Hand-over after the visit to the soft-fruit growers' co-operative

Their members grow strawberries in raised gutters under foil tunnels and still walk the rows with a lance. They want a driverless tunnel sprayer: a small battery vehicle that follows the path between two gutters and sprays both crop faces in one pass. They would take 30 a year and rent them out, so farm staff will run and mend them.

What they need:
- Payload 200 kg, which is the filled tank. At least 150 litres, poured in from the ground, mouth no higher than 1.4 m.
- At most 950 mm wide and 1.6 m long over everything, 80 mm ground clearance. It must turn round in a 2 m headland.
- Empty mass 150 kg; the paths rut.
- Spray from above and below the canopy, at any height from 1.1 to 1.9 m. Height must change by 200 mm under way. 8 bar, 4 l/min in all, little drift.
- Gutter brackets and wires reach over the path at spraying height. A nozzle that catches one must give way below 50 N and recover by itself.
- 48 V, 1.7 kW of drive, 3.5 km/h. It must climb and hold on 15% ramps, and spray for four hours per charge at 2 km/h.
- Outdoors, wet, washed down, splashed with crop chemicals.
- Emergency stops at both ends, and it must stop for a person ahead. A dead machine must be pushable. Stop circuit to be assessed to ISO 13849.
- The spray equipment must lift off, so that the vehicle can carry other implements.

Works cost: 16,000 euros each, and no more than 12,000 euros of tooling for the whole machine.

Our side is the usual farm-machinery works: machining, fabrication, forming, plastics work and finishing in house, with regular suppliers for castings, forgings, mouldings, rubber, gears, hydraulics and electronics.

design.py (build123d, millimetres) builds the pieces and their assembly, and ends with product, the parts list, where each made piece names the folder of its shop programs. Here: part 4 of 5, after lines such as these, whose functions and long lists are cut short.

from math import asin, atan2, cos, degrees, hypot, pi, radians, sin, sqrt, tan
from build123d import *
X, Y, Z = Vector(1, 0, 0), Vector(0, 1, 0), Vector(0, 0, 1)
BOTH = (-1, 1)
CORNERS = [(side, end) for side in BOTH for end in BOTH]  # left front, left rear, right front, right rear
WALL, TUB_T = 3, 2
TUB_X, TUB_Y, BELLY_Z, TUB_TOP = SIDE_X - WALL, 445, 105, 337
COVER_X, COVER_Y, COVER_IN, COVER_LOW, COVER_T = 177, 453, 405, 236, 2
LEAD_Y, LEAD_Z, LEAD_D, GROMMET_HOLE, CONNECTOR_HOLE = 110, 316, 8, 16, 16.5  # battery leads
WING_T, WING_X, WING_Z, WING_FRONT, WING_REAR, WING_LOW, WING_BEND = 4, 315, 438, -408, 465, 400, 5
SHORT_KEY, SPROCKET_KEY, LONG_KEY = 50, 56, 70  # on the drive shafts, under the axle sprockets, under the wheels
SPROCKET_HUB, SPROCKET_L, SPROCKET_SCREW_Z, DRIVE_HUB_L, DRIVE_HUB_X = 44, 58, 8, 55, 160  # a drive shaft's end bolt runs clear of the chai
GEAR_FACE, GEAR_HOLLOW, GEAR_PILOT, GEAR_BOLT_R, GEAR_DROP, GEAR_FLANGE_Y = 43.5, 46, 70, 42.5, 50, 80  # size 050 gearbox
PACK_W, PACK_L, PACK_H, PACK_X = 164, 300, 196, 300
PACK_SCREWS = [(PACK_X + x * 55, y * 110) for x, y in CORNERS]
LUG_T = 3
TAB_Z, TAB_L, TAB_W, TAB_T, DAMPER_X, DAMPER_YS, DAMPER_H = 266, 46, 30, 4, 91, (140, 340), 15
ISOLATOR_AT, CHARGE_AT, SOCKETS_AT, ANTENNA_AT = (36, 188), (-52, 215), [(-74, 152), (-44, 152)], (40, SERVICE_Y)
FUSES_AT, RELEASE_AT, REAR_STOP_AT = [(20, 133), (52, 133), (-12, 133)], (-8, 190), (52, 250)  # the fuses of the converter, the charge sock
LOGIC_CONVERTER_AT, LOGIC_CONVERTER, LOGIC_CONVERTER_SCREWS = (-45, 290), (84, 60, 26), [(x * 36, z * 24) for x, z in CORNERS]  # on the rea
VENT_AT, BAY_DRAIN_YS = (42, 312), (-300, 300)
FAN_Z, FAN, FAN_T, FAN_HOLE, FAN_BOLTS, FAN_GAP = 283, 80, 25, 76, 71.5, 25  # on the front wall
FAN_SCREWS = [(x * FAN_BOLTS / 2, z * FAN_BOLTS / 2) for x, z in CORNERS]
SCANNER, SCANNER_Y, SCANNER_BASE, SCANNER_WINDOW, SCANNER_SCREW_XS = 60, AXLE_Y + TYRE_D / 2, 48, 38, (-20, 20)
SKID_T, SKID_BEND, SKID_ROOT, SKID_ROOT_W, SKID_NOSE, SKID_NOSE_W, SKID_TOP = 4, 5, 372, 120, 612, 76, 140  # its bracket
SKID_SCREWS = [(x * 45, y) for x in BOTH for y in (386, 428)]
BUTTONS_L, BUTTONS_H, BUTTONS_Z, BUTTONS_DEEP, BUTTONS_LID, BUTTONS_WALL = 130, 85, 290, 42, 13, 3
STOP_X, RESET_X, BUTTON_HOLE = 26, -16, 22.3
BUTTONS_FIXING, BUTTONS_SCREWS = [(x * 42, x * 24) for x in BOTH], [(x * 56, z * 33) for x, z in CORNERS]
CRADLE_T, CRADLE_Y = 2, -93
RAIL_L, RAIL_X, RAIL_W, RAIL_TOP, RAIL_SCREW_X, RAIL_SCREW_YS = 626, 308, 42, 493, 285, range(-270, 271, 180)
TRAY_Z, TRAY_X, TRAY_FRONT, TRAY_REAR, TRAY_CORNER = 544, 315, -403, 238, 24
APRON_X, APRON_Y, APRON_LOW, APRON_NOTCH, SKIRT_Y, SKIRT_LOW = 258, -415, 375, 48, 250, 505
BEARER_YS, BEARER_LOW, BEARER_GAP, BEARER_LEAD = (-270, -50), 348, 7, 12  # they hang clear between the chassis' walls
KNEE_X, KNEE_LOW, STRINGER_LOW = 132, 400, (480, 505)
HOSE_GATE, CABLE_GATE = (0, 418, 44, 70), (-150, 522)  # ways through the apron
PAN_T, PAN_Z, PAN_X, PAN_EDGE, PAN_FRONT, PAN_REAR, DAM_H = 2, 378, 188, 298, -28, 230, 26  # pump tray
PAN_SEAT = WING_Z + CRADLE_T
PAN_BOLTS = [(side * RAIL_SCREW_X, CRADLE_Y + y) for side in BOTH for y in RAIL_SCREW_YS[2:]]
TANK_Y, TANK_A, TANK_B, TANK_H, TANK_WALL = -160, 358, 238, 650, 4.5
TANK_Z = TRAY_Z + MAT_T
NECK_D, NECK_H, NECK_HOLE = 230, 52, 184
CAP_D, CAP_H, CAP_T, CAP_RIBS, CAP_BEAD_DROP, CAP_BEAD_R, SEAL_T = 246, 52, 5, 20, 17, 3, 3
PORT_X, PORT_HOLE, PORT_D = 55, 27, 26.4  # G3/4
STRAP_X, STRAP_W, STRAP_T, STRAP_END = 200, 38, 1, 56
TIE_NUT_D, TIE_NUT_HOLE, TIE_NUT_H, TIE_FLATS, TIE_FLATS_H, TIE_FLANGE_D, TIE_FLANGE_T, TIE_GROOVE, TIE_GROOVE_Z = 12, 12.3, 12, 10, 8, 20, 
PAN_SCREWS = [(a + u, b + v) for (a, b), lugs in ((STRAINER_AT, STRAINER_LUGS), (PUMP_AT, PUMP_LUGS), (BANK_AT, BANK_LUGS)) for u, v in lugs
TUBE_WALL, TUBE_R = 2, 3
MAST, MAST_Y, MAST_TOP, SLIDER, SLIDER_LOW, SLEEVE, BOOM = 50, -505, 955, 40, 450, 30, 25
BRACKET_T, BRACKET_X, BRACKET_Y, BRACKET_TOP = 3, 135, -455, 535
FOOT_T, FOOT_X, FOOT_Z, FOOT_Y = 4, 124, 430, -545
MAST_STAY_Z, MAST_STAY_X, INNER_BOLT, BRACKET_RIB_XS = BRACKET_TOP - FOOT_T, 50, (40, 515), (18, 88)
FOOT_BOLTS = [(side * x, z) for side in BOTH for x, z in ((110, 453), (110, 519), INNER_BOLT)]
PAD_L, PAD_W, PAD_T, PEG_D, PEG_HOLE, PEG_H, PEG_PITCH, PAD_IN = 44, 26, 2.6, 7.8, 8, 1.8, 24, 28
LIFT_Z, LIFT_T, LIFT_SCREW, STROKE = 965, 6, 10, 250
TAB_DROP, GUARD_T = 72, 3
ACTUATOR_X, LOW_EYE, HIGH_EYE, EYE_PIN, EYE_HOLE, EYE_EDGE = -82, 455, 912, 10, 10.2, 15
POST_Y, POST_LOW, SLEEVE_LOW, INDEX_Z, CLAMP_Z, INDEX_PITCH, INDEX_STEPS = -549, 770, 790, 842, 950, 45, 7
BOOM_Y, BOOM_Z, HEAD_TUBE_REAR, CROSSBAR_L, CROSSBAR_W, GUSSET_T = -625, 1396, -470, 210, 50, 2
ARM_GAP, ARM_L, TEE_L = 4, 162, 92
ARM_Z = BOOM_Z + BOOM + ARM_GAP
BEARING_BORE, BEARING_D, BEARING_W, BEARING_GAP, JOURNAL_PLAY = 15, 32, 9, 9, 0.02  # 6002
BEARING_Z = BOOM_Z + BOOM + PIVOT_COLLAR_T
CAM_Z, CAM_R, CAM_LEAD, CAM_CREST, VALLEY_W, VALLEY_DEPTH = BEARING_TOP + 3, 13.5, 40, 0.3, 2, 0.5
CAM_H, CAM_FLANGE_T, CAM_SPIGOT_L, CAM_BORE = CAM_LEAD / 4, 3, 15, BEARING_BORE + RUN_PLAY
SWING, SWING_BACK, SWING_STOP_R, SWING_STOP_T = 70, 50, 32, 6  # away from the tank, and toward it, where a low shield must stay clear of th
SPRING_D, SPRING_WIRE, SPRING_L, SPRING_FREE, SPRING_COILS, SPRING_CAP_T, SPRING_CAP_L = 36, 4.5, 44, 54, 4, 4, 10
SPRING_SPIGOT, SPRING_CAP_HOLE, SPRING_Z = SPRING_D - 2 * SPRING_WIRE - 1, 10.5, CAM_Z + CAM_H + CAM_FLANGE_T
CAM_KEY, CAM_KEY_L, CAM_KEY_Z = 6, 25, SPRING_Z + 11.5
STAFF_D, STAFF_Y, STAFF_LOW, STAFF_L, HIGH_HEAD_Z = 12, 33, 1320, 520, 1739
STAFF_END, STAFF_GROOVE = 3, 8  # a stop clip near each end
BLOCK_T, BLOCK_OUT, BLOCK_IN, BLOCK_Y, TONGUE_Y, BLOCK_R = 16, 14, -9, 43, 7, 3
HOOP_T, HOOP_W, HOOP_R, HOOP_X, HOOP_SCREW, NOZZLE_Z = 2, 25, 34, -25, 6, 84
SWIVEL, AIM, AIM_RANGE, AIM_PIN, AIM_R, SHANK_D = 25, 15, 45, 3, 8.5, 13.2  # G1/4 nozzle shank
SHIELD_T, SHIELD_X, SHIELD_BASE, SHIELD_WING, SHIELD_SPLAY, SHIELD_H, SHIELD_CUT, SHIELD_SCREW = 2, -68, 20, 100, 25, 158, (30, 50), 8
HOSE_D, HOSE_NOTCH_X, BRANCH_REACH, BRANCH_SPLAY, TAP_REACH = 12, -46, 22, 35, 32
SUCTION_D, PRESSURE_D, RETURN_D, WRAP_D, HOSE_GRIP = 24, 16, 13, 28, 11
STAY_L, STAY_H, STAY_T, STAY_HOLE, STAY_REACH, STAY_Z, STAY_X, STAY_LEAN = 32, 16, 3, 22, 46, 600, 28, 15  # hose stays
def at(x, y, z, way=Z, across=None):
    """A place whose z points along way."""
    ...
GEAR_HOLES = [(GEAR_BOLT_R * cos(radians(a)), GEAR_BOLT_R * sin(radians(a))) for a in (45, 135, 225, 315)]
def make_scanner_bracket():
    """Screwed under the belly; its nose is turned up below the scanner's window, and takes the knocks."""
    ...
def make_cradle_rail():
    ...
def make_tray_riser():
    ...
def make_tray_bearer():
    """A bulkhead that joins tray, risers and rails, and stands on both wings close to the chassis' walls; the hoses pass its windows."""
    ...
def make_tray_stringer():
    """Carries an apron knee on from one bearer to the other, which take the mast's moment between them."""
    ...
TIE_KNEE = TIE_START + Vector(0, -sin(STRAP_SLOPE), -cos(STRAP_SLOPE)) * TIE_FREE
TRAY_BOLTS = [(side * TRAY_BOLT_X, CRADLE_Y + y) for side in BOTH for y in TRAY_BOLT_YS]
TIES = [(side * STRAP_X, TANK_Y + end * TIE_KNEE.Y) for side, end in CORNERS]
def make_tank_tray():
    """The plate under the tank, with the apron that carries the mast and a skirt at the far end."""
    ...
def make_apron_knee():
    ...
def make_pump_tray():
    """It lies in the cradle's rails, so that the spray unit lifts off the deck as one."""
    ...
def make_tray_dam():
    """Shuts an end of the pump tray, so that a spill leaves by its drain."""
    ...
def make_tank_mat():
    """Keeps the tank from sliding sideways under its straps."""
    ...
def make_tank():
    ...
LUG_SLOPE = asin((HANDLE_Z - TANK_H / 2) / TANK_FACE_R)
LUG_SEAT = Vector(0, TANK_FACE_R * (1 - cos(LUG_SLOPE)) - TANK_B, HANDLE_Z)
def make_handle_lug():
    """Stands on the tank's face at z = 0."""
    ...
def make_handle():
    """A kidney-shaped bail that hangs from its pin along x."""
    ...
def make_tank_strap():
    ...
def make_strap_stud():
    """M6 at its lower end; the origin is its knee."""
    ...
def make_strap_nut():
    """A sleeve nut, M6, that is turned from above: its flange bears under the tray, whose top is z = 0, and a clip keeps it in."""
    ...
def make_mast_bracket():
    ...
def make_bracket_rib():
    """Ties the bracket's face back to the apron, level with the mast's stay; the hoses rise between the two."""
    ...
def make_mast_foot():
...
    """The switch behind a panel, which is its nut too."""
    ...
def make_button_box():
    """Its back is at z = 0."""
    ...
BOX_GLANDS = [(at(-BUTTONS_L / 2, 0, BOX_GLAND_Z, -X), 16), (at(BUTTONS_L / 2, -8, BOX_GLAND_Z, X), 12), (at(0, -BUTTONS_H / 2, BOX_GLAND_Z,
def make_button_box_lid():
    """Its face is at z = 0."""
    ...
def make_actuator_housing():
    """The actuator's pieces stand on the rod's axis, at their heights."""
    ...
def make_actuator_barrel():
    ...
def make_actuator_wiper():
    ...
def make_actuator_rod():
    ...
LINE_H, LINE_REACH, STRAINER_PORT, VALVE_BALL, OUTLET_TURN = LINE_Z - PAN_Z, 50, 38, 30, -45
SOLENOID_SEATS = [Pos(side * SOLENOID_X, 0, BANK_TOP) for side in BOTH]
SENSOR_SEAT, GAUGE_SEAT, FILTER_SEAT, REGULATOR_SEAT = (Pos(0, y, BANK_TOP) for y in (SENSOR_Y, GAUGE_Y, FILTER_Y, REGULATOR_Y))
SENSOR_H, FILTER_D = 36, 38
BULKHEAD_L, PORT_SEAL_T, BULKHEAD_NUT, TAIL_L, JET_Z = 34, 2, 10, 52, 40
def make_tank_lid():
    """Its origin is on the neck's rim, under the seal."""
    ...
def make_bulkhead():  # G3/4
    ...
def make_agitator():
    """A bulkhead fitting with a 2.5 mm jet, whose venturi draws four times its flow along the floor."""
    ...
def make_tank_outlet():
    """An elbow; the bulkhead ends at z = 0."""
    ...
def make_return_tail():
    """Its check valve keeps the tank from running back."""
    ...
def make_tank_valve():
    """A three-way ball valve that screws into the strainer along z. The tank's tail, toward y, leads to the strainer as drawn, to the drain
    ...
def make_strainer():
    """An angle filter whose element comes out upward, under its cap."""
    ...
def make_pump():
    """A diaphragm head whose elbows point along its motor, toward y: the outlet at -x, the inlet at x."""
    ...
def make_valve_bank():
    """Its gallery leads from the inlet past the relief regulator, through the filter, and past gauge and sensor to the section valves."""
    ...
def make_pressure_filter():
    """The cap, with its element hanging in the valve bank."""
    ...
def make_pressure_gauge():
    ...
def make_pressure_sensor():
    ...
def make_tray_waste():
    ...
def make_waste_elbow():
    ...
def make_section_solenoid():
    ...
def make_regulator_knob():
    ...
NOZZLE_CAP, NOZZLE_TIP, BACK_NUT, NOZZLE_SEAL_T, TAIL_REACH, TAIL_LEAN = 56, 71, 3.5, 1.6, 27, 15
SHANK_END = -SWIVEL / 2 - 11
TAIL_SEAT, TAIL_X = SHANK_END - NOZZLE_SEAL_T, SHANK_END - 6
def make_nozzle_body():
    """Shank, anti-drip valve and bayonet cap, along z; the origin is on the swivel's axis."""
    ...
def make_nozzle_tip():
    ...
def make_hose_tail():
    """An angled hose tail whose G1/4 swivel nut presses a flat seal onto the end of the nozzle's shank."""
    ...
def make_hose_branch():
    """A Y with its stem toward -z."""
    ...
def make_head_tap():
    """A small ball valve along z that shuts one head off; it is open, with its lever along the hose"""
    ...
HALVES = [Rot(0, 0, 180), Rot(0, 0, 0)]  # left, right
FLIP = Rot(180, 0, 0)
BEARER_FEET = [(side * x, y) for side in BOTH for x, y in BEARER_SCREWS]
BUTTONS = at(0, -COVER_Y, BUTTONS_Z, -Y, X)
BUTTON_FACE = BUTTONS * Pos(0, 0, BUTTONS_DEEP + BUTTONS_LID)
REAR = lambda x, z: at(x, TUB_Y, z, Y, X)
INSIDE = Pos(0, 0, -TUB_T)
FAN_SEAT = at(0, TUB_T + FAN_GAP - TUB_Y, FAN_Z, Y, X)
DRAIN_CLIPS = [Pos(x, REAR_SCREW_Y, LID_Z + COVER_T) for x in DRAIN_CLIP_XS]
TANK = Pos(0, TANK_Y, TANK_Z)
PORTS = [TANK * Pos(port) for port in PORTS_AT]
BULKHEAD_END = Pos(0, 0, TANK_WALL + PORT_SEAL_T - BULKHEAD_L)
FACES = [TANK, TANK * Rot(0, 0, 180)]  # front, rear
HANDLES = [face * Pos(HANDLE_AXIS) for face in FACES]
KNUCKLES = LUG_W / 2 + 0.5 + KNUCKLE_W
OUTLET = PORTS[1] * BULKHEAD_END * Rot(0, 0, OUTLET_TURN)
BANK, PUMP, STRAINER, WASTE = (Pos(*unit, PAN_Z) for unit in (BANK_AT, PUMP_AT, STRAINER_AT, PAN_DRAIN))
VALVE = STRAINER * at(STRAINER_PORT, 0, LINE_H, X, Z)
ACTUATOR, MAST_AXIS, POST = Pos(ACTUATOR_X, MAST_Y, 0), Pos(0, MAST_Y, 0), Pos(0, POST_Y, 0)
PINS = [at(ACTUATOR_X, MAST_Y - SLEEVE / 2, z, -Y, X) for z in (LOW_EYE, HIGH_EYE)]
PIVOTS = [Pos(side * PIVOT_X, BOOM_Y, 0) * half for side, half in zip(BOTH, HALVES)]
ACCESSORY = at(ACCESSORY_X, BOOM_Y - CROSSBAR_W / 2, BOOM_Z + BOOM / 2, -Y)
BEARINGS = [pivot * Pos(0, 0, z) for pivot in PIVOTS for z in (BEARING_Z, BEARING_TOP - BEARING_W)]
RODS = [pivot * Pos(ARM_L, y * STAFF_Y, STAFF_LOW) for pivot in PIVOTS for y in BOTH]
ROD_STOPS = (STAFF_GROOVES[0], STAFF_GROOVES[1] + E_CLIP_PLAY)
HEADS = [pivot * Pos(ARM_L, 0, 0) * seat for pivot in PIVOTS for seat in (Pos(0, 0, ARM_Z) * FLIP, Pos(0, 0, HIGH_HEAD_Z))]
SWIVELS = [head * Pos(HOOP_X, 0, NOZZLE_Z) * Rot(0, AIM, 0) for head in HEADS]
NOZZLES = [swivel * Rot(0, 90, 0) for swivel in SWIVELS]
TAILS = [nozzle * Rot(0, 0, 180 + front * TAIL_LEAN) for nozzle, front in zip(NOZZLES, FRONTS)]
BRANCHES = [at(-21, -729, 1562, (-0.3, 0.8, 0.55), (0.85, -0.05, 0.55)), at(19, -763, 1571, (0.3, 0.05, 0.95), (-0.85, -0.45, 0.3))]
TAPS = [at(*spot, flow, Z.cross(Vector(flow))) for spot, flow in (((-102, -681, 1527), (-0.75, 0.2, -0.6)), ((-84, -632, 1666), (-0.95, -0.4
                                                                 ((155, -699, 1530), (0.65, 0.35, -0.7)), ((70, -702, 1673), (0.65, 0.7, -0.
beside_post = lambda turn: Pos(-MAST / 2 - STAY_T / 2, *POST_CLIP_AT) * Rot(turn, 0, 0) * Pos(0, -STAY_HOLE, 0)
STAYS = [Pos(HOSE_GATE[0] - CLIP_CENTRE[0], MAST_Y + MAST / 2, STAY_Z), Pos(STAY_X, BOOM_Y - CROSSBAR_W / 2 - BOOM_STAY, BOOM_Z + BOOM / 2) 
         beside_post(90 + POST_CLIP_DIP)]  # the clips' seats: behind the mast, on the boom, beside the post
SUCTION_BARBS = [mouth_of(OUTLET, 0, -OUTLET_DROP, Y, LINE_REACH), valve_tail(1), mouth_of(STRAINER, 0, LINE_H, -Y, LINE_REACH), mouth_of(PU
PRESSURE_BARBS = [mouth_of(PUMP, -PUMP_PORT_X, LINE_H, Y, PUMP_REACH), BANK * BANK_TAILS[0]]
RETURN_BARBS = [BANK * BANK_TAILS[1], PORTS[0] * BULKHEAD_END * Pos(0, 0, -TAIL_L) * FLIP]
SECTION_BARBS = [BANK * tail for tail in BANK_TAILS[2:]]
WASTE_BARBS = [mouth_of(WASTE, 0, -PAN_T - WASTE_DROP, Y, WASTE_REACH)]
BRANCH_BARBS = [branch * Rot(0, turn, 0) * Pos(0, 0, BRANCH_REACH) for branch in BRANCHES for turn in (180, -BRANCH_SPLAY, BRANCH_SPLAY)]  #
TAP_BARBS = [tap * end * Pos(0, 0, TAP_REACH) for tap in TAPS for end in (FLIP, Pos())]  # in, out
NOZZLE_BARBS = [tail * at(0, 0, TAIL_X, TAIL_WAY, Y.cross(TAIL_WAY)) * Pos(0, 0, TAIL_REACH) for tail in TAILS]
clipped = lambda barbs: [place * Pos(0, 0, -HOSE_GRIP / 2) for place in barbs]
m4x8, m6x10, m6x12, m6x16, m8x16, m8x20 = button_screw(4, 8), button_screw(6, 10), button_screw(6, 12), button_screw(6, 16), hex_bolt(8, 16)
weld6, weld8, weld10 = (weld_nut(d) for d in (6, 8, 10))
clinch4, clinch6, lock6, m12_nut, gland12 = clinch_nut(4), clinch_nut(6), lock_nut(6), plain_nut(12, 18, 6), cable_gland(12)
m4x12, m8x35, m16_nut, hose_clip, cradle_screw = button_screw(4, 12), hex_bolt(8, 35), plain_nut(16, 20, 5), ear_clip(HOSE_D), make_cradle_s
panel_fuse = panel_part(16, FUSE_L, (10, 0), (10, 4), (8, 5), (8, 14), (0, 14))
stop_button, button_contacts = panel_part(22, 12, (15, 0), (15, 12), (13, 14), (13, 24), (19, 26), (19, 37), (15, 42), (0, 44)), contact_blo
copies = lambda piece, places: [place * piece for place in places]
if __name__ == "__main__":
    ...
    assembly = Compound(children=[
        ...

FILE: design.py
        REAR(*CHARGE_AT) * panel_part(24, 12, (17, 0), (17, 16), (14, 20), (0, 20)),  # Charge socket-1
        REAR(*CHARGE_AT) * INSIDE * contact_block(30, 24, 24, 12),  # Charge socket back-1
        *copies(panel_fuse, [REAR(x, z) for x, z in FUSES_AT[:2]]),  # Panel fuse
        REAR(*FUSES_AT[2]) * panel_fuse,  # Control fuse-1
        *copies(m16_nut, [REAR(x, z) * INSIDE * FLIP for x, z in FUSES_AT]),  # Fuse nut
        REAR(*RELEASE_AT) * panel_part(12, RELEASE_L, (9, 0), (9, 5), (4, 5), (4, 16), (13, 20), (13, 27), (0, 29)),  # Brake release knob-1
        REAR(*RELEASE_AT) * INSIDE * contact_block(24, 24, 12, 24),  # Brake release contacts-1
        REAR(*REAR_STOP_AT) * stop_button,  # Rear stop button-1
        REAR(*REAR_STOP_AT) * INSIDE * button_contacts,  # Rear stop contacts-1
        REAR(*LOGIC_CONVERTER_AT) * INSIDE * FLIP * make_logic_converter(),  # Logic converter-1
        *copies(m4x8, [REAR(*LOGIC_CONVERTER_AT) * Pos(x, y, 0) for x, y in LOGIC_CONVERTER_SCREWS]),  # Converter screw
        REAR(*VENT_AT) * panel_part(12, 10, (9, 0), (9, 7), (7, 9), (0, 9)),  # Membrane vent-1
        *copies(make_drain_valve(), [Pos(0, y, BELLY_Z) for y in BAY_DRAIN_YS]),  # Drain valve
        FAN_SEAT * make_fan(),  # Fan-1
        *copies(make_fan_spacer(), [FAN_SEAT * Pos(x, y, 0) * FLIP for x, y in FAN_SCREWS]),  # Fan spacer
        *copies(m4x8, [FAN_SEAT * Pos(x, y, -FAN_GAP - TUB_T) * FLIP for x, y in FAN_SCREWS]),  # Fan screw
        *copies(make_scanner_bracket(), HALVES),  # Scanner bracket
        *copies(m6x12, [at(x, end * y, BELLY_Z - SKID_T, -Z) for end in BOTH for x, y in SKID_SCREWS]),  # Scanner bracket screw
        *copies(make_scanner(), [Pos(0, end * SCANNER_Y, BELLY_Z) for end in BOTH]),  # Scanner
        *copies(m4x12, [at(x, end * SCANNER_Y, BELLY_Z - SKID_T, -Z) for end in BOTH for x in SCANNER_SCREW_XS]),  # Scanner screw
        DRAIN_CLIPS[0] * drain_clip(HOSE_D),  # Waste clip-1
        DRAIN_CLIPS[1] * drain_clip(SUCTION_D),  # Drain clip-1
        *copies(m6x16, [clip * Pos(0, 0, CLIP_TAB) for clip in DRAIN_CLIPS]),  # Drain clip screw
        *copies(lock6, [clip * Pos(0, 0, -COVER_T) * FLIP for clip in DRAIN_CLIPS]),  # Drain lock nut

        *copies(clinch4, [BUTTONS * Pos(x, y, -COVER_T) * FLIP for x, y in BUTTONS_FIXING]),  # Box clinch nut
        BUTTONS * make_button_box(),  # Button box-1
        BUTTON_FACE * make_button_box_lid(),  # Button box lid-1
        *copies(m4x8, [BUTTONS * Pos(x, y, BUTTONS_WALL) for x, y in BUTTONS_FIXING]),  # Box screw
        *copies(m4x12, [BUTTONS * Pos(x, y, BUTTONS_DEEP + 3) for x, y in BUTTONS_SCREWS]),  # Box lid screw
        BUTTONS * BOX_GLANDS[0][0] * cable_gland(16),  # Large box gland-1
        *copies(gland12, [BUTTONS * place for place, d in BOX_GLANDS[1:]]),  # Small box gland
        BUTTON_FACE * Pos(STOP_X, 0, 0) * stop_button,  # Emergency stop button-1
        BUTTON_FACE * Pos(RESET_X, 0, 0) * panel_part(22, 12, (14, 0), (14, 7), (11, 8), (11, 11), (0, 12)),  # Reset button-1
        BUTTON_FACE * Pos(STOP_X, 0, -BUTTONS_WALL) * button_contacts,  # Stop contacts-1
        BUTTON_FACE * Pos(RESET_X, 0, -BUTTONS_WALL) * button_contacts,  # Reset contact-1

        *copies(make_cradle_rail(), [Pos(0, CRADLE_Y, 0) * half for half in HALVES]),  # Cradle rail
        *copies(make_tray_riser(), [Pos(0, CRADLE_Y, 0) * half for half in HALVES]),  # Tray riser
        *copies(make_tray_bearer(), [Pos(0, y, 0) for y in BEARER_YS]),  # Tray bearer
        *copies(clinch6, [Pos(x, y, WING_Z + CRADLE_T) for x, y in BEARER_FEET]),  # Bearer clinch nut
        *copies(cradle_screw, [at(x, y, WING_Z - WING_T, -Z) for x, y in BEARER_FEET]),  # Bearer screw
        *copies(make_tray_stringer(), [Pos(side * KNEE_X, 0, 0) for side in BOTH]),  # Tray stringer
        *copies(clinch6, [Pos(side * RAIL_SCREW_X, CRADLE_Y + y, PAN_SEAT) for side in BOTH for y in RAIL_SCREW_YS[:2]]),  # Rail clinch nut
        *copies(cradle_screw, [at(side * RAIL_SCREW_X, CRADLE_Y + y, WING_Z - WING_T, -Z) for side in BOTH for y in RAIL_SCREW_YS]),  # Rail screw
        *copies(clinch6, [at(x, y, TRAY_Z - 2 * CRADLE_T, -Z) for x, y in TRAY_BOLTS]),  # Riser clinch nut
        *copies(m6x10, [Pos(x, y, TRAY_Z) for x, y in TRAY_BOLTS]),  # Tray screw
        make_tank_tray(),  # Tank tray-1
        *copies(make_apron_knee(), [Pos(side * KNEE_X, 0, 0) for side in BOTH]),  # Apron knee
        at(CABLE_GATE[0], APRON_Y, CABLE_GATE[1], Y) * grommet(CRADLE_T, 6),  # Apron grommet-1
        make_pump_tray(),  # Pump tray-1
        *copies(make_tray_dam(), [Pos(0, y, PAN_Z - PAN_T) for y in (PAN_FRONT - PAN_T / 2, PAN_REAR + PAN_T / 2)]),  # Tray dam
        *copies(clinch6, [Pos(x, y, PAN_SEAT + PAN_T) for x, y in PAN_BOLTS]),  # Pump tray clinch nut
        *copies(clinch4, [at(x, y, PAN_Z - PAN_T, -Z) for x, y in PAN_SCREWS]),  # Pump clinch nut
        *copies(m4x8, [Pos(x, y, PAN_Z + LUG_T) for x, y in PAN_SCREWS]),  # Pump screw
        WASTE * make_tray_waste(),  # Tray waste-1
        WASTE * Pos(0, 0, -PAN_T) * make_waste_elbow(),  # Waste elbow-1
        STRAINER * make_strainer(),  # Strainer-1
        VALVE * make_tank_valve(),  # Tank valve-1
        PUMP * make_pump(),  # Pump-1
        BANK * make_valve_bank(),  # Valve bank-1
        BANK * REGULATOR_SEAT * make_regulator_knob(),  # Regulator knob-1
        BANK * FILTER_SEAT * make_pressure_filter(),  # Pressure filter-1
        BANK * GAUGE_SEAT * make_pressure_gauge(),  # Pressure gauge-1
        BANK * SENSOR_SEAT * make_pressure_sensor(),  # Pressure sensor-1
        *copies(make_section_solenoid(), [BANK * seat for seat in SOLENOID_SEATS]),  # Section solenoid
        *copies(ear_clip(SUCTION_D), clipped(SUCTION_BARBS)),  # Suction hose clip
        *copies(ear_clip(PRESSURE_D), clipped(PRESSURE_BARBS)),  # Pressure hose clip
        *copies(ear_clip(RETURN_D), clipped(RETURN_BARBS)),  # Return hose clip
        *copies(hose_clip, clipped(SECTION_BARBS)),  # Section hose clip
        *copies(hose_clip, clipped(WASTE_BARBS)),  # Waste hose clip

        Pos(0, TANK_Y, TRAY_Z) * make_tank_mat(),  # Tank mat-1
        TANK * make_tank(),  # Tank-1
        TANK * Pos(0, 0, TANK_H + NECK_H) * make_tank_lid(),  # Tank lid-1
        TANK * Pos(0, 0, TANK_H + NECK_H) * ring(NECK_D + 6, NECK_HOLE + 4, SEAL_T + 0.5),  # Lid seal-1
        PORTS[0] * Pos(0, 0, TANK_WALL + PORT_SEAL_T) * make_agitator(),  # Agitator-1
        PORTS[1] * Pos(0, 0, TANK_WALL + PORT_SEAL_T) * make_bulkhead(),  # Bulkhead fitting-1
        *copies(ring(44, PORT_D + 0.2, PORT_SEAL_T + 0.4), [port * Pos(0, 0, TANK_WALL) for port in PORTS]),  # Port seal
        *copies(plain_nut(PORT_D, 36, BULKHEAD_NUT), [port * FLIP for port in PORTS]),  # Bulkhead nut
        OUTLET * make_tank_outlet(),  # Tank outlet-1
        PORTS[0] * BULKHEAD_END * make_return_tail(),  # Return tail-1
        *copies(make_handle_lug(), [face * at(*LUG_SEAT, (0, -cos(LUG_SLOPE), sin(LUG_SLOPE)), X) for face in FACES]),  # Handle lug
        *copies(make_handle(), HANDLES),  # Handle
        *copies(button_screw(6, 55), [handle * at(KNUCKLES, 0, 0, X) for handle in HANDLES]),  # Handle screw
        *copies(lock6, [handle * at(-KNUCKLES, 0, 0, -X) for handle in HANDLES]),  # Handle lock nut
        *copies(make_tank_strap(), [TANK * Pos(side * STRAP_X, 0, 0) for side in BOTH]),  # Tank strap
        *copies(make_strap_stud(), [Pos(x, y, TANK_Z + TIE_KNEE.Z) * HALVES[y > TANK_Y] for x, y in TIES]),  # Strap stud

        *copies(make_strap_nut(), [Pos(x, y, TRAY_Z) for x, y in TIES]),  # Strap nut
        *copies(e_clip(TIE_GROOVE), [Pos(x, y, TRAY_Z + TIE_GROOVE_Z) for x, y in TIES]),  # Strap nut clip
        *copies(plain_nut(6, 10, 3.2), [Pos(x, y, TRAY_Z + TIE_NUT_H) for x, y in TIES]),  # Strap jam nut

        make_mast_bracket(),  # Mast bracket-1
        *copies(weld8, [at(x, BRACKET_Y + BRACKET_T, z, Y) for x, z in FOOT_BOLTS]),  # Bracket weld nut
        *copies(make_bracket_rib(), [Pos(side * sum(BRACKET_RIB_XS) / 2, APRON_Y, MAST_STAY_Z) for side in BOTH]),  # Bracket rib
        make_mast_foot(),  # Mast foot-1
        *copies(m8x16, [at(x, BRACKET_Y - FOOT_T, z, -Y) for x, z in FOOT_BOLTS]),  # Foot bolt with thread lock
        Pos(0, MAST_Y + MAST / 2, MAST_STAY_Z) * make_mast_stay(),  # Mast stay-1
        MAST_AXIS * make_mast_tube(),  # Mast tube-1
        MAST_AXIS * make_slider_tube(),  # Slider tube-1
        MAST_AXIS * Pos(0, 0, LIFT_Z) * make_slider_plug(),  # Slider plug-1
        *copies(make_guide_pad(), [MAST_AXIS * place for place in pad_places(MAST - 2 * TUBE_WALL, MAST_TOP - PAD_IN)]
                + [MAST_AXIS * place * FLIP for place in pad_places(SLIDER, SLIDER_LOW + PAD_IN)]),  # Guide pad
        MAST_AXIS * Pos(0, 0, LIFT_Z) * make_lift_plate(),  # Lift plate-1
        *copies(m6x16, [MAST_AXIS * Pos(x * LIFT_SCREW, y * LIFT_SCREW, LIFT_Z + LIFT_T) for x, y in CORNERS]),  # Lift screw with thread lock
        *copies(make_pad_guard(), [MAST_AXIS * Pos(side * (MAST / 2 + GUARD_T), 0, LIFT_Z) for side in BOTH]),  # Pad guard
        ACTUATOR * Pos(0, 0, LOW_EYE) * make_foot_clevis(),  # Foot clevis-1
        ACTUATOR * Pos(0, 0, HIGH_EYE) * Rot(0, 180, 0) * make_rod_clevis(),  # Rod clevis-1
        ACTUATOR * make_actuator_housing(),  # Actuator housing-1
        ACTUATOR * make_actuator_barrel(),  # Actuator barrel-1
        ACTUATOR * make_actuator_wiper(),  # Actuator wiper-1
        ACTUATOR * make_actuator_rod(),  # Actuator rod-1
        *copies(make_clevis_pin(), PINS),  # Clevis pin
        *copies(e_clip(8), [pin * Pos(0, 0, -PIN_GRIP - 1) for pin in PINS]),  # Pin clip
        POST * make_post_sleeve(),  # Post sleeve-1
        *copies(weld8, [POST * at(0, -SLEEVE / 2, z, -Y) for z in (INDEX_Z, CLAMP_Z)]),  # Sleeve weld nut
        POST * at(0, -BOOM / 2 - 30, INDEX_Z, -Y) * m8x35,  # Index screw-1
        POST * at(0, -BOOM / 2 - 35, CLAMP_Z, -Y) * m8x35,  # Clamp screw-1
        *copies(plain_nut(8, 13, 4), [POST * at(0, -SLEEVE / 2 - WELD_NUT[8][1], z, -Y) for z in (INDEX_Z, CLAMP_Z)]),  # Sleeve jam nut
        POST * make_boom_post(),  # Boom post-1
        POST * at(-BOOM / 2, 0, POST_STOP_Z, -X) * cap_screw(6, 35),  # Post stop screw-1
        POST * at(BOOM / 2, 0, POST_STOP_Z, X, Y) * lock6,  # Post lock nut-1

        Pos(0, HEAD_TUBE_REAR, BOOM_Z + BOOM / 2) * make_head_tube(),  # Head tube-1
        *copies(make_boom_gusset(), [POST * Pos(side * (BOOM + GUSSET_T) / 2, 0, BOOM_Z) for side in BOTH]),  # Boom gusset
        Pos(0, BOOM_Y, BOOM_Z + BOOM / 2) * make_crossbar(),  # Crossbar-1
        ACCESSORY * weld8,  # Crossbar weld nut-1
        ACCESSORY * Pos(0, 0, 28) * m8x35,  # Accessory screw-1
        ACCESSORY * Pos(0, 0, WELD_NUT[8][1]) * plain_nut(8, 13, 4),  # Accessory jam nut-1
        *copies(make_pivot_pin(), PIVOTS),  # Pivot pin
        *copies(make_swing_stop(), [pivot * Pos(0, 0, BOOM_Z + BOOM) * seat for pivot, seat in zip(PIVOTS, (Pos(0, 0, SWING_STOP_T) * FLIP, Pos()))]),  # Swing stop
        *copies(make_pivot_hub(), [pivot * Pos(0, 0, CAM_Z) for pivot in PIVOTS]),  # Pivot hub
        *copies(ring(20.4, BEARING_BORE, BEARING_W), BEARINGS),  # Pivot inner ring
        *copies(ring(BEARING_D, 20.6, BEARING_W), BEARINGS),  # Pivot outer ring
        *copies(make_bearing_spacer(), [pivot * Pos(0, 0, BEARING_Z + BEARING_W) for pivot in PIVOTS]),  # Bearing spacer
        *copies(make_centring_cam(), [pivot * Pos(0, 0, CAM_Z + CAM_H) * Rot(0, 0, 90) * FLIP for pivot in PIVOTS]),  # Centring cam
        *copies(make_cam_key(), [pivot * Pos(0, 0, CAM_KEY_Z) for pivot in PIVOTS]),  # Cam key
        *copies(make_arm_spring(), [pivot * Pos(0, 0, SPRING_Z) for pivot in PIVOTS]),  # Arm spring
        *copies(make_spring_cap(), [pivot * Pos(0, 0, SPRING_Z + SPRING_L) for pivot in PIVOTS]),  # Spring cap
        *copies(lock_nut(10), [pivot * Pos(0, 0, SPRING_Z + SPRING_L + SPRING_CAP_T) for pivot in PIVOTS]),  # Spring lock nut
        *copies(make_arm_tube(), [pivot * Pos(0, 0, ARM_Z + BOOM / 2) for pivot in PIVOTS]),  # Arm tube
        *copies(make_arm_tee(), [pivot * Pos(ARM_L, 0, ARM_Z + BOOM / 2) for pivot in PIVOTS]),  # Arm tee
        *copies(make_head_rod(), RODS),  # Head rod
        *copies(e_clip(STAFF_GROOVE), [rod * Pos(0, 0, z) * HALVES[0] for rod in RODS for z in ROD_STOPS]),  # Rod clip
        *copies(make_clamp_block(), HEADS),  # Clamp block
        *copies(set_screw(6, 8), [head * place * Pos(0, 0, STAFF_D / 2 + 8 - BLOCK_OUT) for head in HEADS for place in ROD_SCREWS]),  # Rod set screw
        *copies(make_nozzle_hoop(), HEADS),  # Nozzle hoop
        *copies(m4x8, [head * place * Pos(0, 0, HOOP_T) for head in HEADS for place in HOOP_SCREWS]),  # Hoop screw with thread lock
        *copies(make_shield(), HEADS),  # Shield
        *copies(m4x8, [head * place * Pos(0, 0, SHIELD_T) for head in HEADS for place in SHIELD_SCREWS]),  # Shield screw
        *copies(make_swivel_bar(), SWIVELS),  # Swivel bar
        *copies(button_screw(5, 10), [swivel * at(0, y * HOOP_R, 0, y * Y) for swivel in SWIVELS for y in BOTH]),  # Swivel screw with nylon patch
        *copies(grooved_pin(AIM_PIN, 10), [swivel * at(0, HOOP_R, -AIM_R, -Y) for swivel in SWIVELS]),  # Aim pin
        *copies(make_nozzle_body(), NOZZLES),  # Nozzle body
        *copies(make_nozzle_tip(), NOZZLES),  # Nozzle tip
        *copies(plain_nut(SHANK_D, 17, BACK_NUT), [nozzle * Pos(0, 0, -SWIVEL / 2) * FLIP for nozzle in NOZZLES]),  # Nozzle back nut
        *copies(ring(11.4, 6, NOZZLE_SEAL_T + 0.4), [nozzle * Pos(0, 0, TAIL_SEAT) for nozzle in NOZZLES]),  # Nozzle seal
        *copies(make_hose_tail(), TAILS),  # Hose tail
        *copies(make_hose_branch(), BRANCHES),  # Hose branch
        *copies(hose_clip, clipped(BRANCH_BARBS)),  # Branch hose clip
        *copies(make_head_tap(), TAPS),  # Head tap
        *copies(hose_clip, clipped(TAP_BARBS)),  # Tap hose clip
        *copies(hose_clip, clipped(NOZZLE_BARBS)),  # Nozzle hose clip
        STAYS[0] * make_hose_stay(),  # Hose stay-1
        *copies(make_boom_stay(), [STAYS[1], beside_post(180)]),  # Boom stay
        *copies(make_bundle_clip(), STAYS),  # Bundle clip
        *copies(m6x16, [stay * at(-STAY_T / 2 - CLIP_TAB, STAY_HOLE, 0, -X) for stay in STAYS]),  # Bundle screw
        *copies(lock6, [stay * at(STAY_T / 2, STAY_HOLE, 0, X) for stay in STAYS]),  # Bundle lock nut
    ])

    def each(piece, count, first=1):
        return [f"{piece}-{k}" for k in range(first, first + count)]

    def lot(k, **counts):
        """The k-th lot of copies of each piece named; an underscore stands for a space."""
        return [name for piece, count in counts.items() for name in each(piece.replace("_", " "), count, k * count + 1)]

    def made(name, material, finish, **more):
        return {name: {"folder": name.lower().replace(" ", "_"), "material": material, "finish": finish, **more}}

    def bought(standard, *names, **more):
        return {name: {"bought": standard, **more} for name in names}

    def thread(d, pitch, start, way, length, male=False):
        return {"male": male, "d": d, "pitch": pitch, "from": list(Vector(start)), "to": list(Vector(start) + Vector(way) * length)}

    def tapped(d, pitch, places, length):
        return [thread(d, pitch, place.position, -Plane(place).z_dir, length) for place in places]

    def put(names, *moves):
        names = [names] if isinstance(names, str) else names
        if len(moves) > 1:
            return {"put": names, "path": [[round(v, 2) for v in Vector(move)] for move in moves]}
        return {"put": names, "from": [round(v, 4) for v in Vector(moves[0]).normalized()], "travel": round(Vector(moves[0]).length)} if moves else {"put": names}

    def group(name, steps, *moves):
        return [{"group": name, "steps": steps}, put("@" + name, *moves)]

    def way(place, x=0, y=0, z=0):
        return (place * Pos(x, y, z)).position - place.position

    def hinge(name, on, moves, point, axis, kind="hinge", **more):
        return {"name": name, "type": kind, "on": on, "moves": moves, "at": list(Vector(point)), "axis": list(Vector(axis)), **more}

    STEEL, STAINLESS, ALUMINIUM = "mild steel S235", "stainless steel 304", "aluminium 5052-H32"
    BLACK, BRIGHT, BARE = "#17181a paint", "stainless steel", "aluminium"
    MOTOR = "brushless motor 48 V 850 W 3000 rpm, 86 frame, with encoder and 2 N m spring brake with hand release"
    GEARBOX = "right-angle hypoid gearbox 30:1, size 050, 130 N m, 25 mm hollow output"
    UNIT, PIVOT_BEARING = "piloted flange bearing unit UCFC205, sealed", "BEARING 6002"
    WHEEL = "wheel 15x6.00-6: tubeless 4 ply turf tyre on a one-piece steel rim with valve and 25 mm keyed hub"
    ACTUATOR_NAME = "linear actuator 24 V 60 W 750 N, 250 mm stroke, self-locking lead screw, end switches and Hall encoder"
    STOP_NAME, RESET_NAME = "latching emergency stop button 22 mm, two opening contacts 24 V 6 A", "push button 22 mm, one closing contact 24 V 6 A"
    RELEASE_NAME = "twist-lock pull knob with two Bowden cables and two opening contacts 24 V 6 A, M12 neck"
    BANK_NAME = "two-section sprayer control unit with 8 bar relief regulator ahead of its 80 mesh filter"
    NOZZLE_NAME = "nozzle holder G1/4 with anti-drip valve, bayonet cap and ceramic cone tip"
    SIDES, WHEEL_NAMES = ("left", "right"), [f"{side} {end} wheel" for side in ("left", "right") for end in ("front", "rear")]
    HEAD_NAMES = [f"{side} {level}" for side in SIDES for level in ("low", "high")]
    DOWNWARD = (0, 0, -1)

    # Every screw without a lock or jam nut goes in with medium thread lock, which also seals those in the dry bay's walls and lid; those in polycarbonate and the swivels' have a nylon patch instead.
    pieces = {
        **made("Tub", STEEL, BLACK), **made("Outer wall", STEEL, BLACK), **made("Inner wall", STEEL, BLACK), **made("Bay ledge", STEEL, BLACK), **made("Battery shelf", STEEL, BLACK), **made("Shelf tab", STEEL, BLACK),
        **made("Lid gasket", "foam", "black rubber"), **made("Hatch gasket", "foam", "black rubber"),  # closed-cell EPDM
        **made("Chassis lid", ALUMINIUM, BLACK), **made("Service hatch", ALUMINIUM, BLACK), **made("Chain cover", ALUMINIUM, BLACK), **made("End cover", STAINLESS, BRIGHT),
        **made("Rear cover", ALUMINIUM, BLACK), **made("Scanner bracket", ALUMINIUM, BLACK), **made("Left wing", ALUMINIUM, BARE), **made("Right wing", ALUMINIUM, BARE),
        **made("Stub axle", "steel C45", "zinc steel"), **made("Drive shaft", "steel C45", "zinc steel"), **made("End washer", STAINLESS, BRIGHT),
        **made("Battery drawer", ALUMINIUM, BARE), **made("Hood shell", ALUMINIUM, BLACK), **made("Hood top", ALUMINIUM, BLACK),
        **made("Plate angle", ALUMINIUM, BARE), **made("Power plate", ALUMINIUM, BARE), **made("Logic shelf", ALUMINIUM, BARE), **made("Sprayer board", "FR4", "#1d6b3a plastic"),
        **made("Cradle rail", STAINLESS, BRIGHT), **made("Tray stringer", STAINLESS, BRIGHT), **made("Tray riser", STAINLESS, BRIGHT), **made("Tray bearer", STAINLESS, BRIGHT),
        **made("Tank tray", STAINLESS, BRIGHT), **made("Apron knee", STAINLESS, BRIGHT), **made("Pump tray", ALUMINIUM, BARE), **made("Tray dam", ALUMINIUM, BARE),
        **made("Tank", "HDPE", "#e6ebe8 plastic"), **made("Handle lug", "HDPE", "#e6ebe8 plastic"), **made("Handle", "PA12", "#c8202f plastic"),
        **made("Tank mat", "rubber EPDM", "black rubber"), **made("Tank strap", STAINLESS, BRIGHT), **made("Strap stud", STAINLESS, BRIGHT), **made("Strap nut", "brass C360", "nickel"),
        **{k: v for name in ("Mast bracket", "Bracket rib", "Mast foot", "Mast stay", "Mast tube", "Slider tube", "Slider plug", "Lift plate", "Pad guard", "Foot clevis", "Rod clevis", "Post sleeve", "Boom post",
                             "Head tube", "Boom gusset", "Crossbar", "Pivot pin", "Swing stop", "Pivot hub", "Bearing spacer", "Arm spring", "Spring cap", "Arm tube", "Arm tee", "Head rod", "Nozzle hoop",
                             "Hose stay", "Boom stay")
           for k, v in made(name, STAINLESS, BRIGHT).items()},
        **made("Guide pad", "acetal (POM)", "black plastic"), **made("Centring cam", "acetal (POM)", "white plastic"),
        **made("Clamp block", "aluminium 6061-T6", BARE), **made("Swivel bar", "aluminium 6061-T6", BARE), **made("Shield", "PC", "clear"),

        **bought("ISO7380 M4x8", "Angle screw", "Power screw", "Shelf screw", "Box screw", "Pump screw", "Hoop screw with thread lock", "Shield screw", "Fan screw", "Converter screw", finish=BRIGHT),
        **bought("ISO7380 M4x12", "Box lid screw", "Scanner screw", finish=BRIGHT), **bought("ISO7380 M5x10", "Swivel screw with nylon patch", finish=BRIGHT),
        **bought("ISO7380 M6x10", "Chain cover screw", "Drawer screw with thread lock", "Hood screw with thread lock", "Tray screw", finish=BRIGHT),
        **bought("ISO7380 M6x12", "Battery screw", "Hatch screw", "Scanner bracket screw", finish=BRIGHT),
        **bought("hexagon screw with captive large washer ISO 10644 M6 x 16 A2", "Rail screw", "Bearer screw", material=STAINLESS, finish=BRIGHT,
                 threads=[thread(6, 1, (0, 0, 0), DOWNWARD, 16 - CAPTIVE_T, True)]),
        **bought("hexagon spacer M4 x 25, male and female", "Fan spacer", material="brass C360", finish="nickel",
                 threads=[thread(4, 0.7, (0, 0, 0), DOWNWARD, 8, True), thread(4, 0.7, (0, 0, FAN_GAP), DOWNWARD, 10)]),
        **bought("shoulder screw DIN 923 M6 x 5 A2", "Drawer guide with thread lock", material=STAINLESS, finish=BRIGHT, threads=[thread(6, 1, (0, 0, 0), DOWNWARD, 9, True)]),
        **bought("ISO7380 M6x16", "Lid screw", "Bundle screw", "Drain clip screw", "Lift screw with thread lock", finish=BRIGHT), **bought("ISO7380 M6x55", "Handle screw", finish=BRIGHT),
        **bought("ISO4017 M6x10", "Plate bolt", finish=BRIGHT), **bought("ISO4017 M8x65", "Anchor bolt with thread lock", finish=BRIGHT),
        **bought("ISO4017 M8x16", "Gearbox bolt with thread lock", "Foot bolt with thread lock", finish=BRIGHT),
        **bought("ISO4017 M8x20", "Wing bolt", "End bolt with thread lock", finish=BRIGHT), **bought("ISO4017 M8x35", "Index screw", "Clamp screw", "Accessory screw", finish=BRIGHT),
        **bought("ISO4017 M10x20", "Bearing bolt", finish="zinc steel"), **bought("ISO4762 M6x20", "Motor screw"), **bought("ISO4762 M6x35", "Post stop screw", finish=BRIGHT),
        **bought("ISO4026 M6x6", "Bearing set screw", "Sprocket set screw"), **bought("ISO4026 M6x8", "Rod set screw", finish=BRIGHT), **bought("ISO7045 M3x8", "Board screw"),
        **bought("ISO7040 M6", "Bundle lock nut", "Handle lock nut", "Drain lock nut", "Post lock nut", finish=BRIGHT),
        **bought("ISO7040 M8", "Wing lock nut", finish=BRIGHT), **bought("ISO7040 M10", "Spring lock nut", finish=BRIGHT), **bought("ISO4035 M12x1.5", "Gland nut"),
        **bought("ISO4035 M6", "Strap jam nut", finish=BRIGHT), **bought("ISO4035 M8", "Sleeve jam nut", "Accessory jam nut", finish=BRIGHT),
        **bought("CLINCH M4", "Angle clinch nut", "Power clinch nut", "Shelf clinch nut", "Pump clinch nut"), **bought("STANDOFF M3x10", "Standoff"),
        **bought("CLINCH M6", "Drawer clinch nut", "Hood clinch nut", "Plate clinch nut", "Hatch clinch nut", "Pump tray clinch nut"),
        # In stainless sheet the clinch nuts are the hardened stainless kind that is made for it.
        **bought("CLINCH M4", "Box clinch nut", material="stainless steel 420", finish=BRIGHT),
        **bought("CLINCH M6", "Rail clinch nut", "Riser clinch nut", "Bearer clinch nut", material="stainless steel 420", finish=BRIGHT),
        **bought("weld nut DIN 929 M6", "Lid weld nut", "Lip weld nut", "Cover weld nut", "Belly weld nut", material=STEEL, finish=BLACK, threads=[thread(6, 1, (0, 0, 0), Z, WELD_NUT[6][1])]),
        **bought("weld nut DIN 929 M8 A2", "Bracket weld nut", "Sleeve weld nut", "Crossbar weld nut", material=STAINLESS, finish=BRIGHT, threads=[thread(8, 1.25, (0, 0, 0), Z, WELD_NUT[8][1])]),
        **bought("weld nut DIN 929 M8", "Anchor weld nut", material=STEEL, finish=BLACK, threads=[thread(8, 1.25, (0, 0, 0), Z, WELD_NUT[8][1])]),
        **bought("weld nut DIN 929 M10", "Bearing weld nut", material=STEEL, finish=BLACK, threads=[thread(10, 1.5, (0, 0, 0), Z, WELD_NUT[10][1])]),
        **bought("GLAND M12", "Cable gland", finish="black plastic"), **bought("GLAND M12", "Small box gland", finish="#d9dad5 plastic"), **bought("GLAND M16", "Large box gland", finish="#d9dad5 plastic"),
        **bought("grooved pin ISO 8740 3 x 10 A2", "Aim pin", material=STAINLESS, finish=BRIGHT), **bought("DIN6799 8", "Pin clip", "Rod clip", finish=BRIGHT),
        **bought("DIN6799 10", "Strap nut clip", finish=BRIGHT), **bought(PIVOT_BEARING, "Pivot inner ring", "Pivot outer ring", material="stainless steel 420", finish=BRIGHT),  # sealed
        **bought("spacer ring 12 x 6.6 x 2 A2", "Gasket spacer", material=STAINLESS, finish=BRIGHT), **bought("grooved clevis pin 10 x 34 A2", "Clevis pin", material=STAINLESS, finish=BRIGHT),
        **bought("circlip DIN 471 25 x 1.2", "Circlip", material="spring steel", finish="blackened steel", flexible=True),
        **{k: v for name, length in (("Short key", SHORT_KEY), ("Sprocket key", SPROCKET_KEY), ("Long key", LONG_KEY))
           for k, v in bought(f"parallel key DIN 6885 A 8 x 7 x {length}", name, material="steel C45", finish="steel").items()},
        **bought("parallel key DIN 6885 B 6 x 6 x 25 A4", "Cam key", material="stainless steel 316", finish=BRIGHT),
        **{k: v for name, bore, sheet in (("Wall grommet", LEAD_D, WALL), ("Apron grommet", 6, CRADLE_T))
           for k, v in bought(f"cable grommet {bore} x 16 x {sheet}", name, material="rubber EPDM", finish="black rubber").items()},
        **{k: v for line, d in (("Suction", SUCTION_D), ("Pressure", PRESSURE_D), ("Return", RETURN_D), ("Section", HOSE_D), ("Waste", HOSE_D), ("Branch", HOSE_D), ("Tap", HOSE_D), ("Nozzle", HOSE_D))
           for k, v in bought(f"ear clamp for {d} mm hose", f"{line} hose clip", material=STAINLESS, finish=BRIGHT).items()},
        **{k: v for name, d, grams in (("Bundle clip", WRAP_D, 16), ("Drain clip", SUCTION_D, 14), ("Waste clip", HOSE_D, 9))
           for k, v in bought(f"rubber-lined P-clip DIN 3016 {d} x 15", name, material=STAINLESS, finish="black rubber", grams=grams).items()},

        **bought(WHEEL, "Tyre", material="rubber NR", finish="#332d2b rubber", grams=2300), **bought(WHEEL, "Wheel rim", material=STEEL, finish=BLACK, grams=1950),
        **bought(UNIT, "Bearing housing", material="cast iron", finish="#23262b paint", grams=850),
        **bought(UNIT, "Bearing ring", material="bearing steel 100Cr6", finish="steel", grams=110, threads=[thread(6, 1, (17, 0, RING_SCREW_Z), -X, 4.5)]),
        **bought("sprocket 08B-1, 27 teeth, hardened, hub 44 x 58 with 25 mm keyed bore", "Axle sprocket", material="steel C45", finish="blackened steel", grams=900,
                 threads=[thread(6, 1, (SPROCKET_HUB / 2, 0, SPROCKET_SCREW_Z), -X, 6.2)]),
        **bought("double sprocket for two 08B-1 chains, 15 teeth, hardened, hub 44 x 57 with 25 mm keyed bore", "Drive sprocket", material="steel C45", finish="blackened steel", grams=560),
        **bought("roller chain 08B-1, 12.7 mm pitch, 82 links", "Chain", material="steel C45", finish="steel", grams=720),
        **bought("floating twin-shoe tensioner for reversing 08B-1 chain, with ratchet strap and tether", "Chain tensioner", material="HDPE", finish="#2f6b3a plastic"),
        **bought(GEARBOX, "Gearbox case", material="aluminium A380", finish="#8d949b paint", grams=2200,
                 threads=tapped(8, 1.25, [at(side * GEAR_FACE, y, z, side * X) for side in BOTH for y, z in GEAR_HOLES], 16) + tapped(6, 1, [at(x, GEAR_FLANGE_Y, z - GEAR_DROP, Y) for x, z in MOTOR_HOLES], 12)),
        **bought(GEARBOX, "Gearbox output", material="case-hardening steel 16MnCr5", finish="steel", grams=1000), **bought(GEARBOX, "Gearbox input", material="case-hardening steel 16MnCr5", finish="steel", grams=320),
        **bought(MOTOR, "Motor stator", material="aluminium 6061-T6", finish=BLACK, grams=2500), **bought(MOTOR, "Motor rotor", material="steel C45", finish="steel", grams=1200),
        **bought(MOTOR, "Motor brake", material="steel C45", finish="zinc steel", grams=750), **bought(MOTOR, "Motor encoder", material="PC", finish="black plastic", grams=80),

        **bought("LiFePO4 battery 25.6 V 45 Ah, 100 A continuous, with protection board and thermistor", "Battery", material="ABS", finish="#2b4c7e plastic", grams=9500,
                 threads=tapped(6, 1, [at(x - PACK_X, y, 0, -Z) for x, y in PACK_SCREWS], 14) + tapped(8, 1.25, [Pos(POST_X, end * LEAD_Y, PACK_H + POST_H) for end in BOTH], 12)),
        **bought("terminal fuse 100 A 58 V with M8 stud and cover", "Terminal fuse", material="PA6-GF30", finish="#c8202f plastic", grams=45, threads=[thread(8, 1.25, (0, 0, 0), DOWNWARD, 10, True)]),
        **bought("floating blind-mate panel plug 8 mm 120 A", "Battery plug", material="brass C360", finish="black plastic", grams=30, threads=[thread(16, 1.5, (0, 0, 0), DOWNWARD, PLUG_NECK, True)]),
        **bought("touch-proof blind-mate panel socket 8 mm 120 A", "Battery socket", material="PA6-GF30", finish="black plastic", grams=25, threads=[thread(16, 1.5, (0, 0, 0), DOWNWARD, SOCKET_NECK, True)]),
        **bought("panel nut M16 x 1.5", "Connector nut", "Fuse nut", material="PA6-GF30", finish="black plastic", threads=[thread(16, 1.5, (0, 0, 0), Z, 5)]),
        **bought("two-channel brushless motor controller 48 V 2 x 50 A with CAN, key input with 47 ohm precharge, contactor and brake outputs, and two safe torque off inputs", "Motor controller",
                 material="aluminium 6061-T6", finish=BARE, grams=650),
        **bought("sealed contactor 48 V 100 A, coil 24 V 3 W", "Contactor", material="PA6-GF30", finish="black plastic", grams=300),
        **bought("power relay 24 V 30 A in its socket, coil 2 W", "Load relay", material="PA6-GF30", finish="black plastic", grams=60),
        **bought("two-channel safety relay 24 V 2 W, five contacts 6 A, with two scanner inputs", "Safety relay", material="PC", finish="#e3b818 plastic", grams=190),
        **bought("DC converter 48 V to 24 V 30 A", "Converter", material="aluminium A380", finish=BARE, grams=560),
        **bought("isolated DC converter 48 V to 24 V 6 A", "Logic converter", material="aluminium A380", finish=BARE, grams=220,
                 threads=tapped(4, 0.7, [at(x, y, 0, -Z) for x, y in LOGIC_CONVERTER_SCREWS], 10)),
        **bought("embedded computer 24 V 15 W with CAN, inertial unit and radio", "Computer", material="aluminium 6061-T6", finish="#3a3d42 paint", grams=450),
        **bought("rubber mount 15 x 15, M4 stud and M4 socket", "Damper", material="rubber NR", finish="black rubber", grams=7,
                 threads=[thread(4, 0.7, (0, 0, 0), DOWNWARD, 6, True), thread(4, 0.7, (0, 0, DAMPER_H), DOWNWARD, 8)]),
        **bought("puck antenna 2.4 GHz, M12 neck", "Antenna", material="ASA", finish="black plastic", grams=50, threads=[thread(12, 1.5, (0, 0, 0), DOWNWARD, 10, True)]),
        **bought("M12 panel socket for bus or joystick", "Bus socket", material="brass C360", finish="chrome", grams=20, threads=[thread(12, 1.5, (0, 0, 0), DOWNWARD, 12, True)]),
        **bought("battery isolator switch 48 V 200 A", "Isolator knob", material="PA6", finish="#c8202f plastic", grams=50, threads=[thread(24, 1.5, (0, 0, 0), DOWNWARD, 12, True)]),
        **bought("battery isolator switch 48 V 200 A", "Isolator", material="PA6", finish="black plastic", grams=160, threads=[thread(24, 1.5, (0, 0, 0), DOWNWARD, 12)]),
        **bought("charge socket 58 V 20 A with cap", "Charge socket", material="PA6", finish="black plastic", grams=30, threads=[thread(24, 1.5, (0, 0, 0), DOWNWARD, 12, True)]),
        **bought("charge socket 58 V 20 A with cap", "Charge socket back", material="PA6", finish="black plastic", grams=25, threads=[thread(24, 1.5, (0, 0, 0), DOWNWARD, 12)]),
        **{k: v for name, amps in (("Panel fuse", 20), ("Control fuse", 5))
           for k, v in bought(f"sealed panel fuse holder with fuse {amps} A 80 V DC", name, material="PA6", finish="black plastic", grams=25, threads=[thread(16, 1.5, (0, 0, 0), DOWNWARD, 14, True)]).items()},
        **bought(RELEASE_NAME, "Brake release knob", material="PA6", finish="#e3b818 plastic", grams=90, threads=[thread(12, 1.5, (0, 0, 0), DOWNWARD, 26, True)]),
        **bought(RELEASE_NAME, "Brake release contacts", material="PA6", finish="black plastic", grams=25, threads=[thread(12, 1.5, (0, 0, 0), DOWNWARD, 24)]),
        **bought("fan 80 x 80 x 25, 24 V 5 W, 100 m3/h, IP55", "Fan", material="PBT-GF30", finish="black plastic", grams=90, threads=tapped(4, 0.7, [at(x, y, 0, -Z) for x, y in FAN_SCREWS], FAN_T)),
        **bought("screw-in membrane vent M12, IP67", "Membrane vent", material="PA6", finish="black plastic", threads=[thread(12, 1.5, (0, 0, 0), DOWNWARD, 10, True)]),
        **bought("snap-in duckbill drain 16 x 2", "Drain valve", material="rubber EPDM", finish="black rubber"),
        **bought("safety laser scanner 24 V 4 W, 270 degrees, IP67", "Scanner", material="aluminium A380", finish="#e3b818 paint", grams=250,
                 threads=tapped(4, 0.7, [at(x, 0, 0, -Z) for x in SCANNER_SCREW_XS], 10)),
        **bought("control station enclosure 130 x 85 x 55 IP65", "Button box", material="PC", finish="#d9dad5 plastic", grams=115,
                 threads=tapped(4, 0.7, [Pos(x, y, BUTTONS_DEEP) for x, y in BUTTONS_SCREWS], 14) + [t for place, d in BOX_GLANDS for t in tapped(d, 1.5, [place], BUTTONS_WALL)]),
        **bought("control station enclosure 130 x 85 x 55 IP65", "Button box lid", material="PC", finish="#d9dad5 plastic", grams=70),
        **bought(STOP_NAME, "Emergency stop button", "Rear stop button", material="PA6", finish="#e2402a plastic", grams=35, threads=[thread(22, 1, (0, 0, 0), DOWNWARD, 12, True)]),
        **bought(RESET_NAME, "Reset button", material="PA6", finish="#2f8a5b plastic", grams=15, threads=[thread(22, 1, (0, 0, 0), DOWNWARD, 12, True)]),
        **{k: v for unit, name in ((STOP_NAME, "Stop contacts"), (STOP_NAME, "Rear stop contacts"), (RESET_NAME, "Reset contact"))
           for k, v in bought(unit, name, material="PA6", finish="black plastic", grams=30, threads=[thread(22, 1, (0, 0, 0), DOWNWARD, 11)]).items()},
        **bought(ACTUATOR_NAME, "Actuator housing", material="PA6-GF30", finish="#1d1f22 plastic", grams=1100), **bought(ACTUATOR_NAME, "Actuator barrel", material="aluminium 6063-T6", finish=BARE, grams=130),
        **bought(ACTUATOR_NAME, "Actuator wiper", material="PA6", finish="black plastic", grams=5), **bought(ACTUATOR_NAME, "Actuator rod", material=STAINLESS, finish=BRIGHT, grams=380),

        **bought("vented tank lid 250 mm", "Tank lid", material="PP", finish="#c8202f plastic", grams=420),

        **bought("flat lid seal 236 x 188 x 3.5", "Lid seal", material="rubber EPDM", finish="black rubber"), **bought("flat seal G3/4, 44 x 2.4", "Port seal", material="rubber EPDM", finish="black rubber"),
        **{k: v for unit, name in (("tank bulkhead fitting G3/4", "Bulkhead fitting"), ("venturi jet agitator 2.5 mm on a G3/4 bulkhead", "Agitator"))
           for k, v in bought(unit, name, material="PP", finish="black plastic", threads=[thread(PORT_D, 1.814, (0, 0, -3), DOWNWARD, BULKHEAD_L - 3, True)]).items()},
        **bought("back nut G3/4", "Bulkhead nut", material="PP", finish="black plastic", threads=[thread(PORT_D, 1.814, (0, 0, 0), Z, BULKHEAD_NUT)]),
        **bought("elbow hose tail G3/4 x 19", "Tank outlet", material="PP", finish="black plastic", threads=[thread(PORT_D, 1.814, (0, 0, 0), Z, 14)]),
        **bought("three-way ball valve G3/4 with two 19 mm tails", "Tank valve", material="PP", finish="black plastic", grams=140, threads=[thread(PORT_D, 1.814, (0, 0, 0), DOWNWARD, 13, True)]),
        **bought("check valve G3/4 with 10 mm tail", "Return tail", material="PP", finish="black plastic", threads=[thread(PORT_D, 1.814, (0, 0, 0), Z, 14)]),
        **bought("top-loading angle strainer 50 mesh, G3/4 to 19 mm, with foot", "Strainer", material="PP", finish="black plastic", grams=180,
                 threads=tapped(PORT_D, 1.814, [at(STRAINER_PORT, 0, LINE_H, X)], 14)),
        **bought("drain waste G1/4", "Tray waste", material="PP", finish="black plastic", threads=[thread(SHANK_D, 1.337, (0, 0, -1), DOWNWARD, 10, True)]),
        **bought("elbow hose tail G1/4 x 9", "Waste elbow", material="PP", finish="black plastic", threads=[thread(SHANK_D, 1.337, (0, 0, 0), DOWNWARD, 10)]),
        **bought("diaphragm pump 24 V 190 W, 12 L/min open and 7 L/min at 8 bar, on rubber feet", "Pump", material="PP", finish="#25272a plastic", grams=2400),
        **bought(BANK_NAME, "Valve bank", material="PP", finish="black plastic", grams=480,
                 threads=tapped(12, 1, [*SOLENOID_SEATS, REGULATOR_SEAT], 8) + tapped(SHANK_D, 1.337, [SENSOR_SEAT, GAUGE_SEAT], 11) + tapped(FILTER_D, 2, [FILTER_SEAT], 9)),
        **{k: v for name, d, pitch in (("Regulator knob", 12, 1), ("Pressure filter", FILTER_D, 2))
           for k, v in bought(BANK_NAME, name, material="PP", finish="#e3b818 plastic", grams=60, threads=[thread(d, pitch, (0, 0, 0), DOWNWARD, 7, True)]).items()},
        **{k: v for unit, name, grams in (("glycerine pressure gauge 50 mm, 0 to 16 bar, G1/4", "Pressure gauge", 110), ("pressure sensor 5 V 0.05 W, 0 to 16 bar, G1/4", "Pressure sensor", 50))
           for k, v in bought(unit, name, material="stainless steel 316", finish=BRIGHT, grams=grams, threads=[thread(SHANK_D, 1.337, (0, 0, 0), DOWNWARD, 9, True)]).items()},
        **bought("cartridge solenoid valve 24 V 8 W, M12 x 1", "Section solenoid", material="PA6", finish="#2b4c7e plastic", grams=130, threads=[thread(12, 1, (0, 0, 0), DOWNWARD, 7, True)]),
        **bought("Y hose connector 9 mm", "Hose branch", material="PP", finish="#d9dad5 plastic"), **bought("mini ball valve with two 9 mm tails, 16 bar", "Head tap", material="stainless steel 316", finish=BRIGHT, grams=65),
        **bought(NOZZLE_NAME, "Nozzle body", material="PP", finish="#20242c plastic", grams=35, threads=[thread(SHANK_D, 1.337, (0, 0, SHANK_END), Z, 15, True)]),
        **bought(NOZZLE_NAME, "Nozzle tip", material="acetal (POM)", finish="#1c46a8 plastic", grams=3),
        **bought("back nut G1/4", "Nozzle back nut", material="brass C360", finish="nickel", threads=[thread(SHANK_D, 1.337, (0, 0, 0), Z, BACK_NUT)]),
        **bought("flat seal G1/4, 11.4 x 6 x 2", "Nozzle seal", material="rubber FKM", finish="black rubber"),
        **bought("angled hose tail 9 mm with G1/4 swivel nut", "Hose tail", material="PP", finish="#d9dad5 plastic", threads=[thread(SHANK_D, 1.337, (0, 0, TAIL_SEAT), Z, 8)]),
    }

    bodies = {"frame": ["Tub-1"]}
    for k, name in enumerate(WHEEL_NAMES):
        bodies[name] = lot(k, Stub_axle=1, Sprocket_key=1, Long_key=1, Axle_sprocket=1, Sprocket_set_screw=1, Bearing_ring=2, Bearing_set_screw=2, End_washer=2, End_bolt_with_thread_lock=2,
                           Wheel_rim=1, Tyre=1)
    for k, side in enumerate(SIDES):
        bodies[f"{side} output"] = lot(k, Gearbox_output=1, Drive_shaft=1, Circlip=1, Drive_sprocket=1, Short_key=2) + lot(8 + k, End_washer=1, End_bolt_with_thread_lock=1)
        bodies[f"{side} rotor"] = lot(k, Motor_rotor=1, Gearbox_input=1)
        bodies[f"{side} cam"] = lot(k, Centring_cam=1)
        bodies[f"{side} arm"] = lot(k, Pivot_hub=1, Pivot_outer_ring=2, Bearing_spacer=1, Arm_tube=1, Arm_tee=1, Head_rod=2, Rod_clip=4)
    for k, name in enumerate(HEAD_NAMES):
        bodies[f"{name} head"] = lot(k, Clamp_block=1, Rod_set_screw=2, Nozzle_hoop=1, Hoop_screw_with_thread_lock=4, Shield=1, Shield_screw=2)
        bodies[f"{name} nozzle"] = lot(k, Swivel_bar=1, Swivel_screw_with_nylon_patch=2, Aim_pin=1, Nozzle_body=1, Nozzle_tip=1, Nozzle_back_nut=1, Nozzle_seal=1, Hose_tail=1, Nozzle_hose_clip=1)
    bodies["lift"] = (lot(0, Slider_tube=1, Slider_plug=1, Lift_plate=1, Lift_screw_with_thread_lock=4, Pad_guard=2, Rod_clevis=1, Actuator_rod=1, Post_sleeve=1, Sleeve_weld_nut=2)
                      + lot(1, Guide_pad=4, Clevis_pin=1, Pin_clip=1))
    bodies["boom"] = (lot(0, Boom_post=1, Post_stop_screw=1, Post_lock_nut=1, Head_tube=1, Boom_gusset=2, Crossbar=1, Pivot_pin=2, Swing_stop=2, Pivot_inner_ring=4, Cam_key=2,
                          Arm_spring=2, Spring_cap=2, Spring_lock_nut=2, Hose_branch=2, Branch_hose_clip=6, Head_tap=4, Tap_hose_clip=8, Boom_stay=1,
                          Crossbar_weld_nut=1, Accessory_screw=1, Accessory_jam_nut=1) + lot(1, Bundle_clip=1, Bundle_screw=1, Bundle_lock_nut=1))
    bodies |= {"index screw": ["Index screw-1"], "index nut": ["Sleeve jam nut-1"], "clamp screw": ["Clamp screw-1"], "clamp nut": ["Sleeve jam nut-2"], "lid": ["Tank lid-1", "Lid seal-1"]}
    for k, name in enumerate(("front handle", "rear handle")):
        bodies[name] = lot(k, Handle=1, Handle_screw=1, Handle_lock_nut=1)

    def joined(how, piece, others):
        return [[piece, other, how] for other in others]
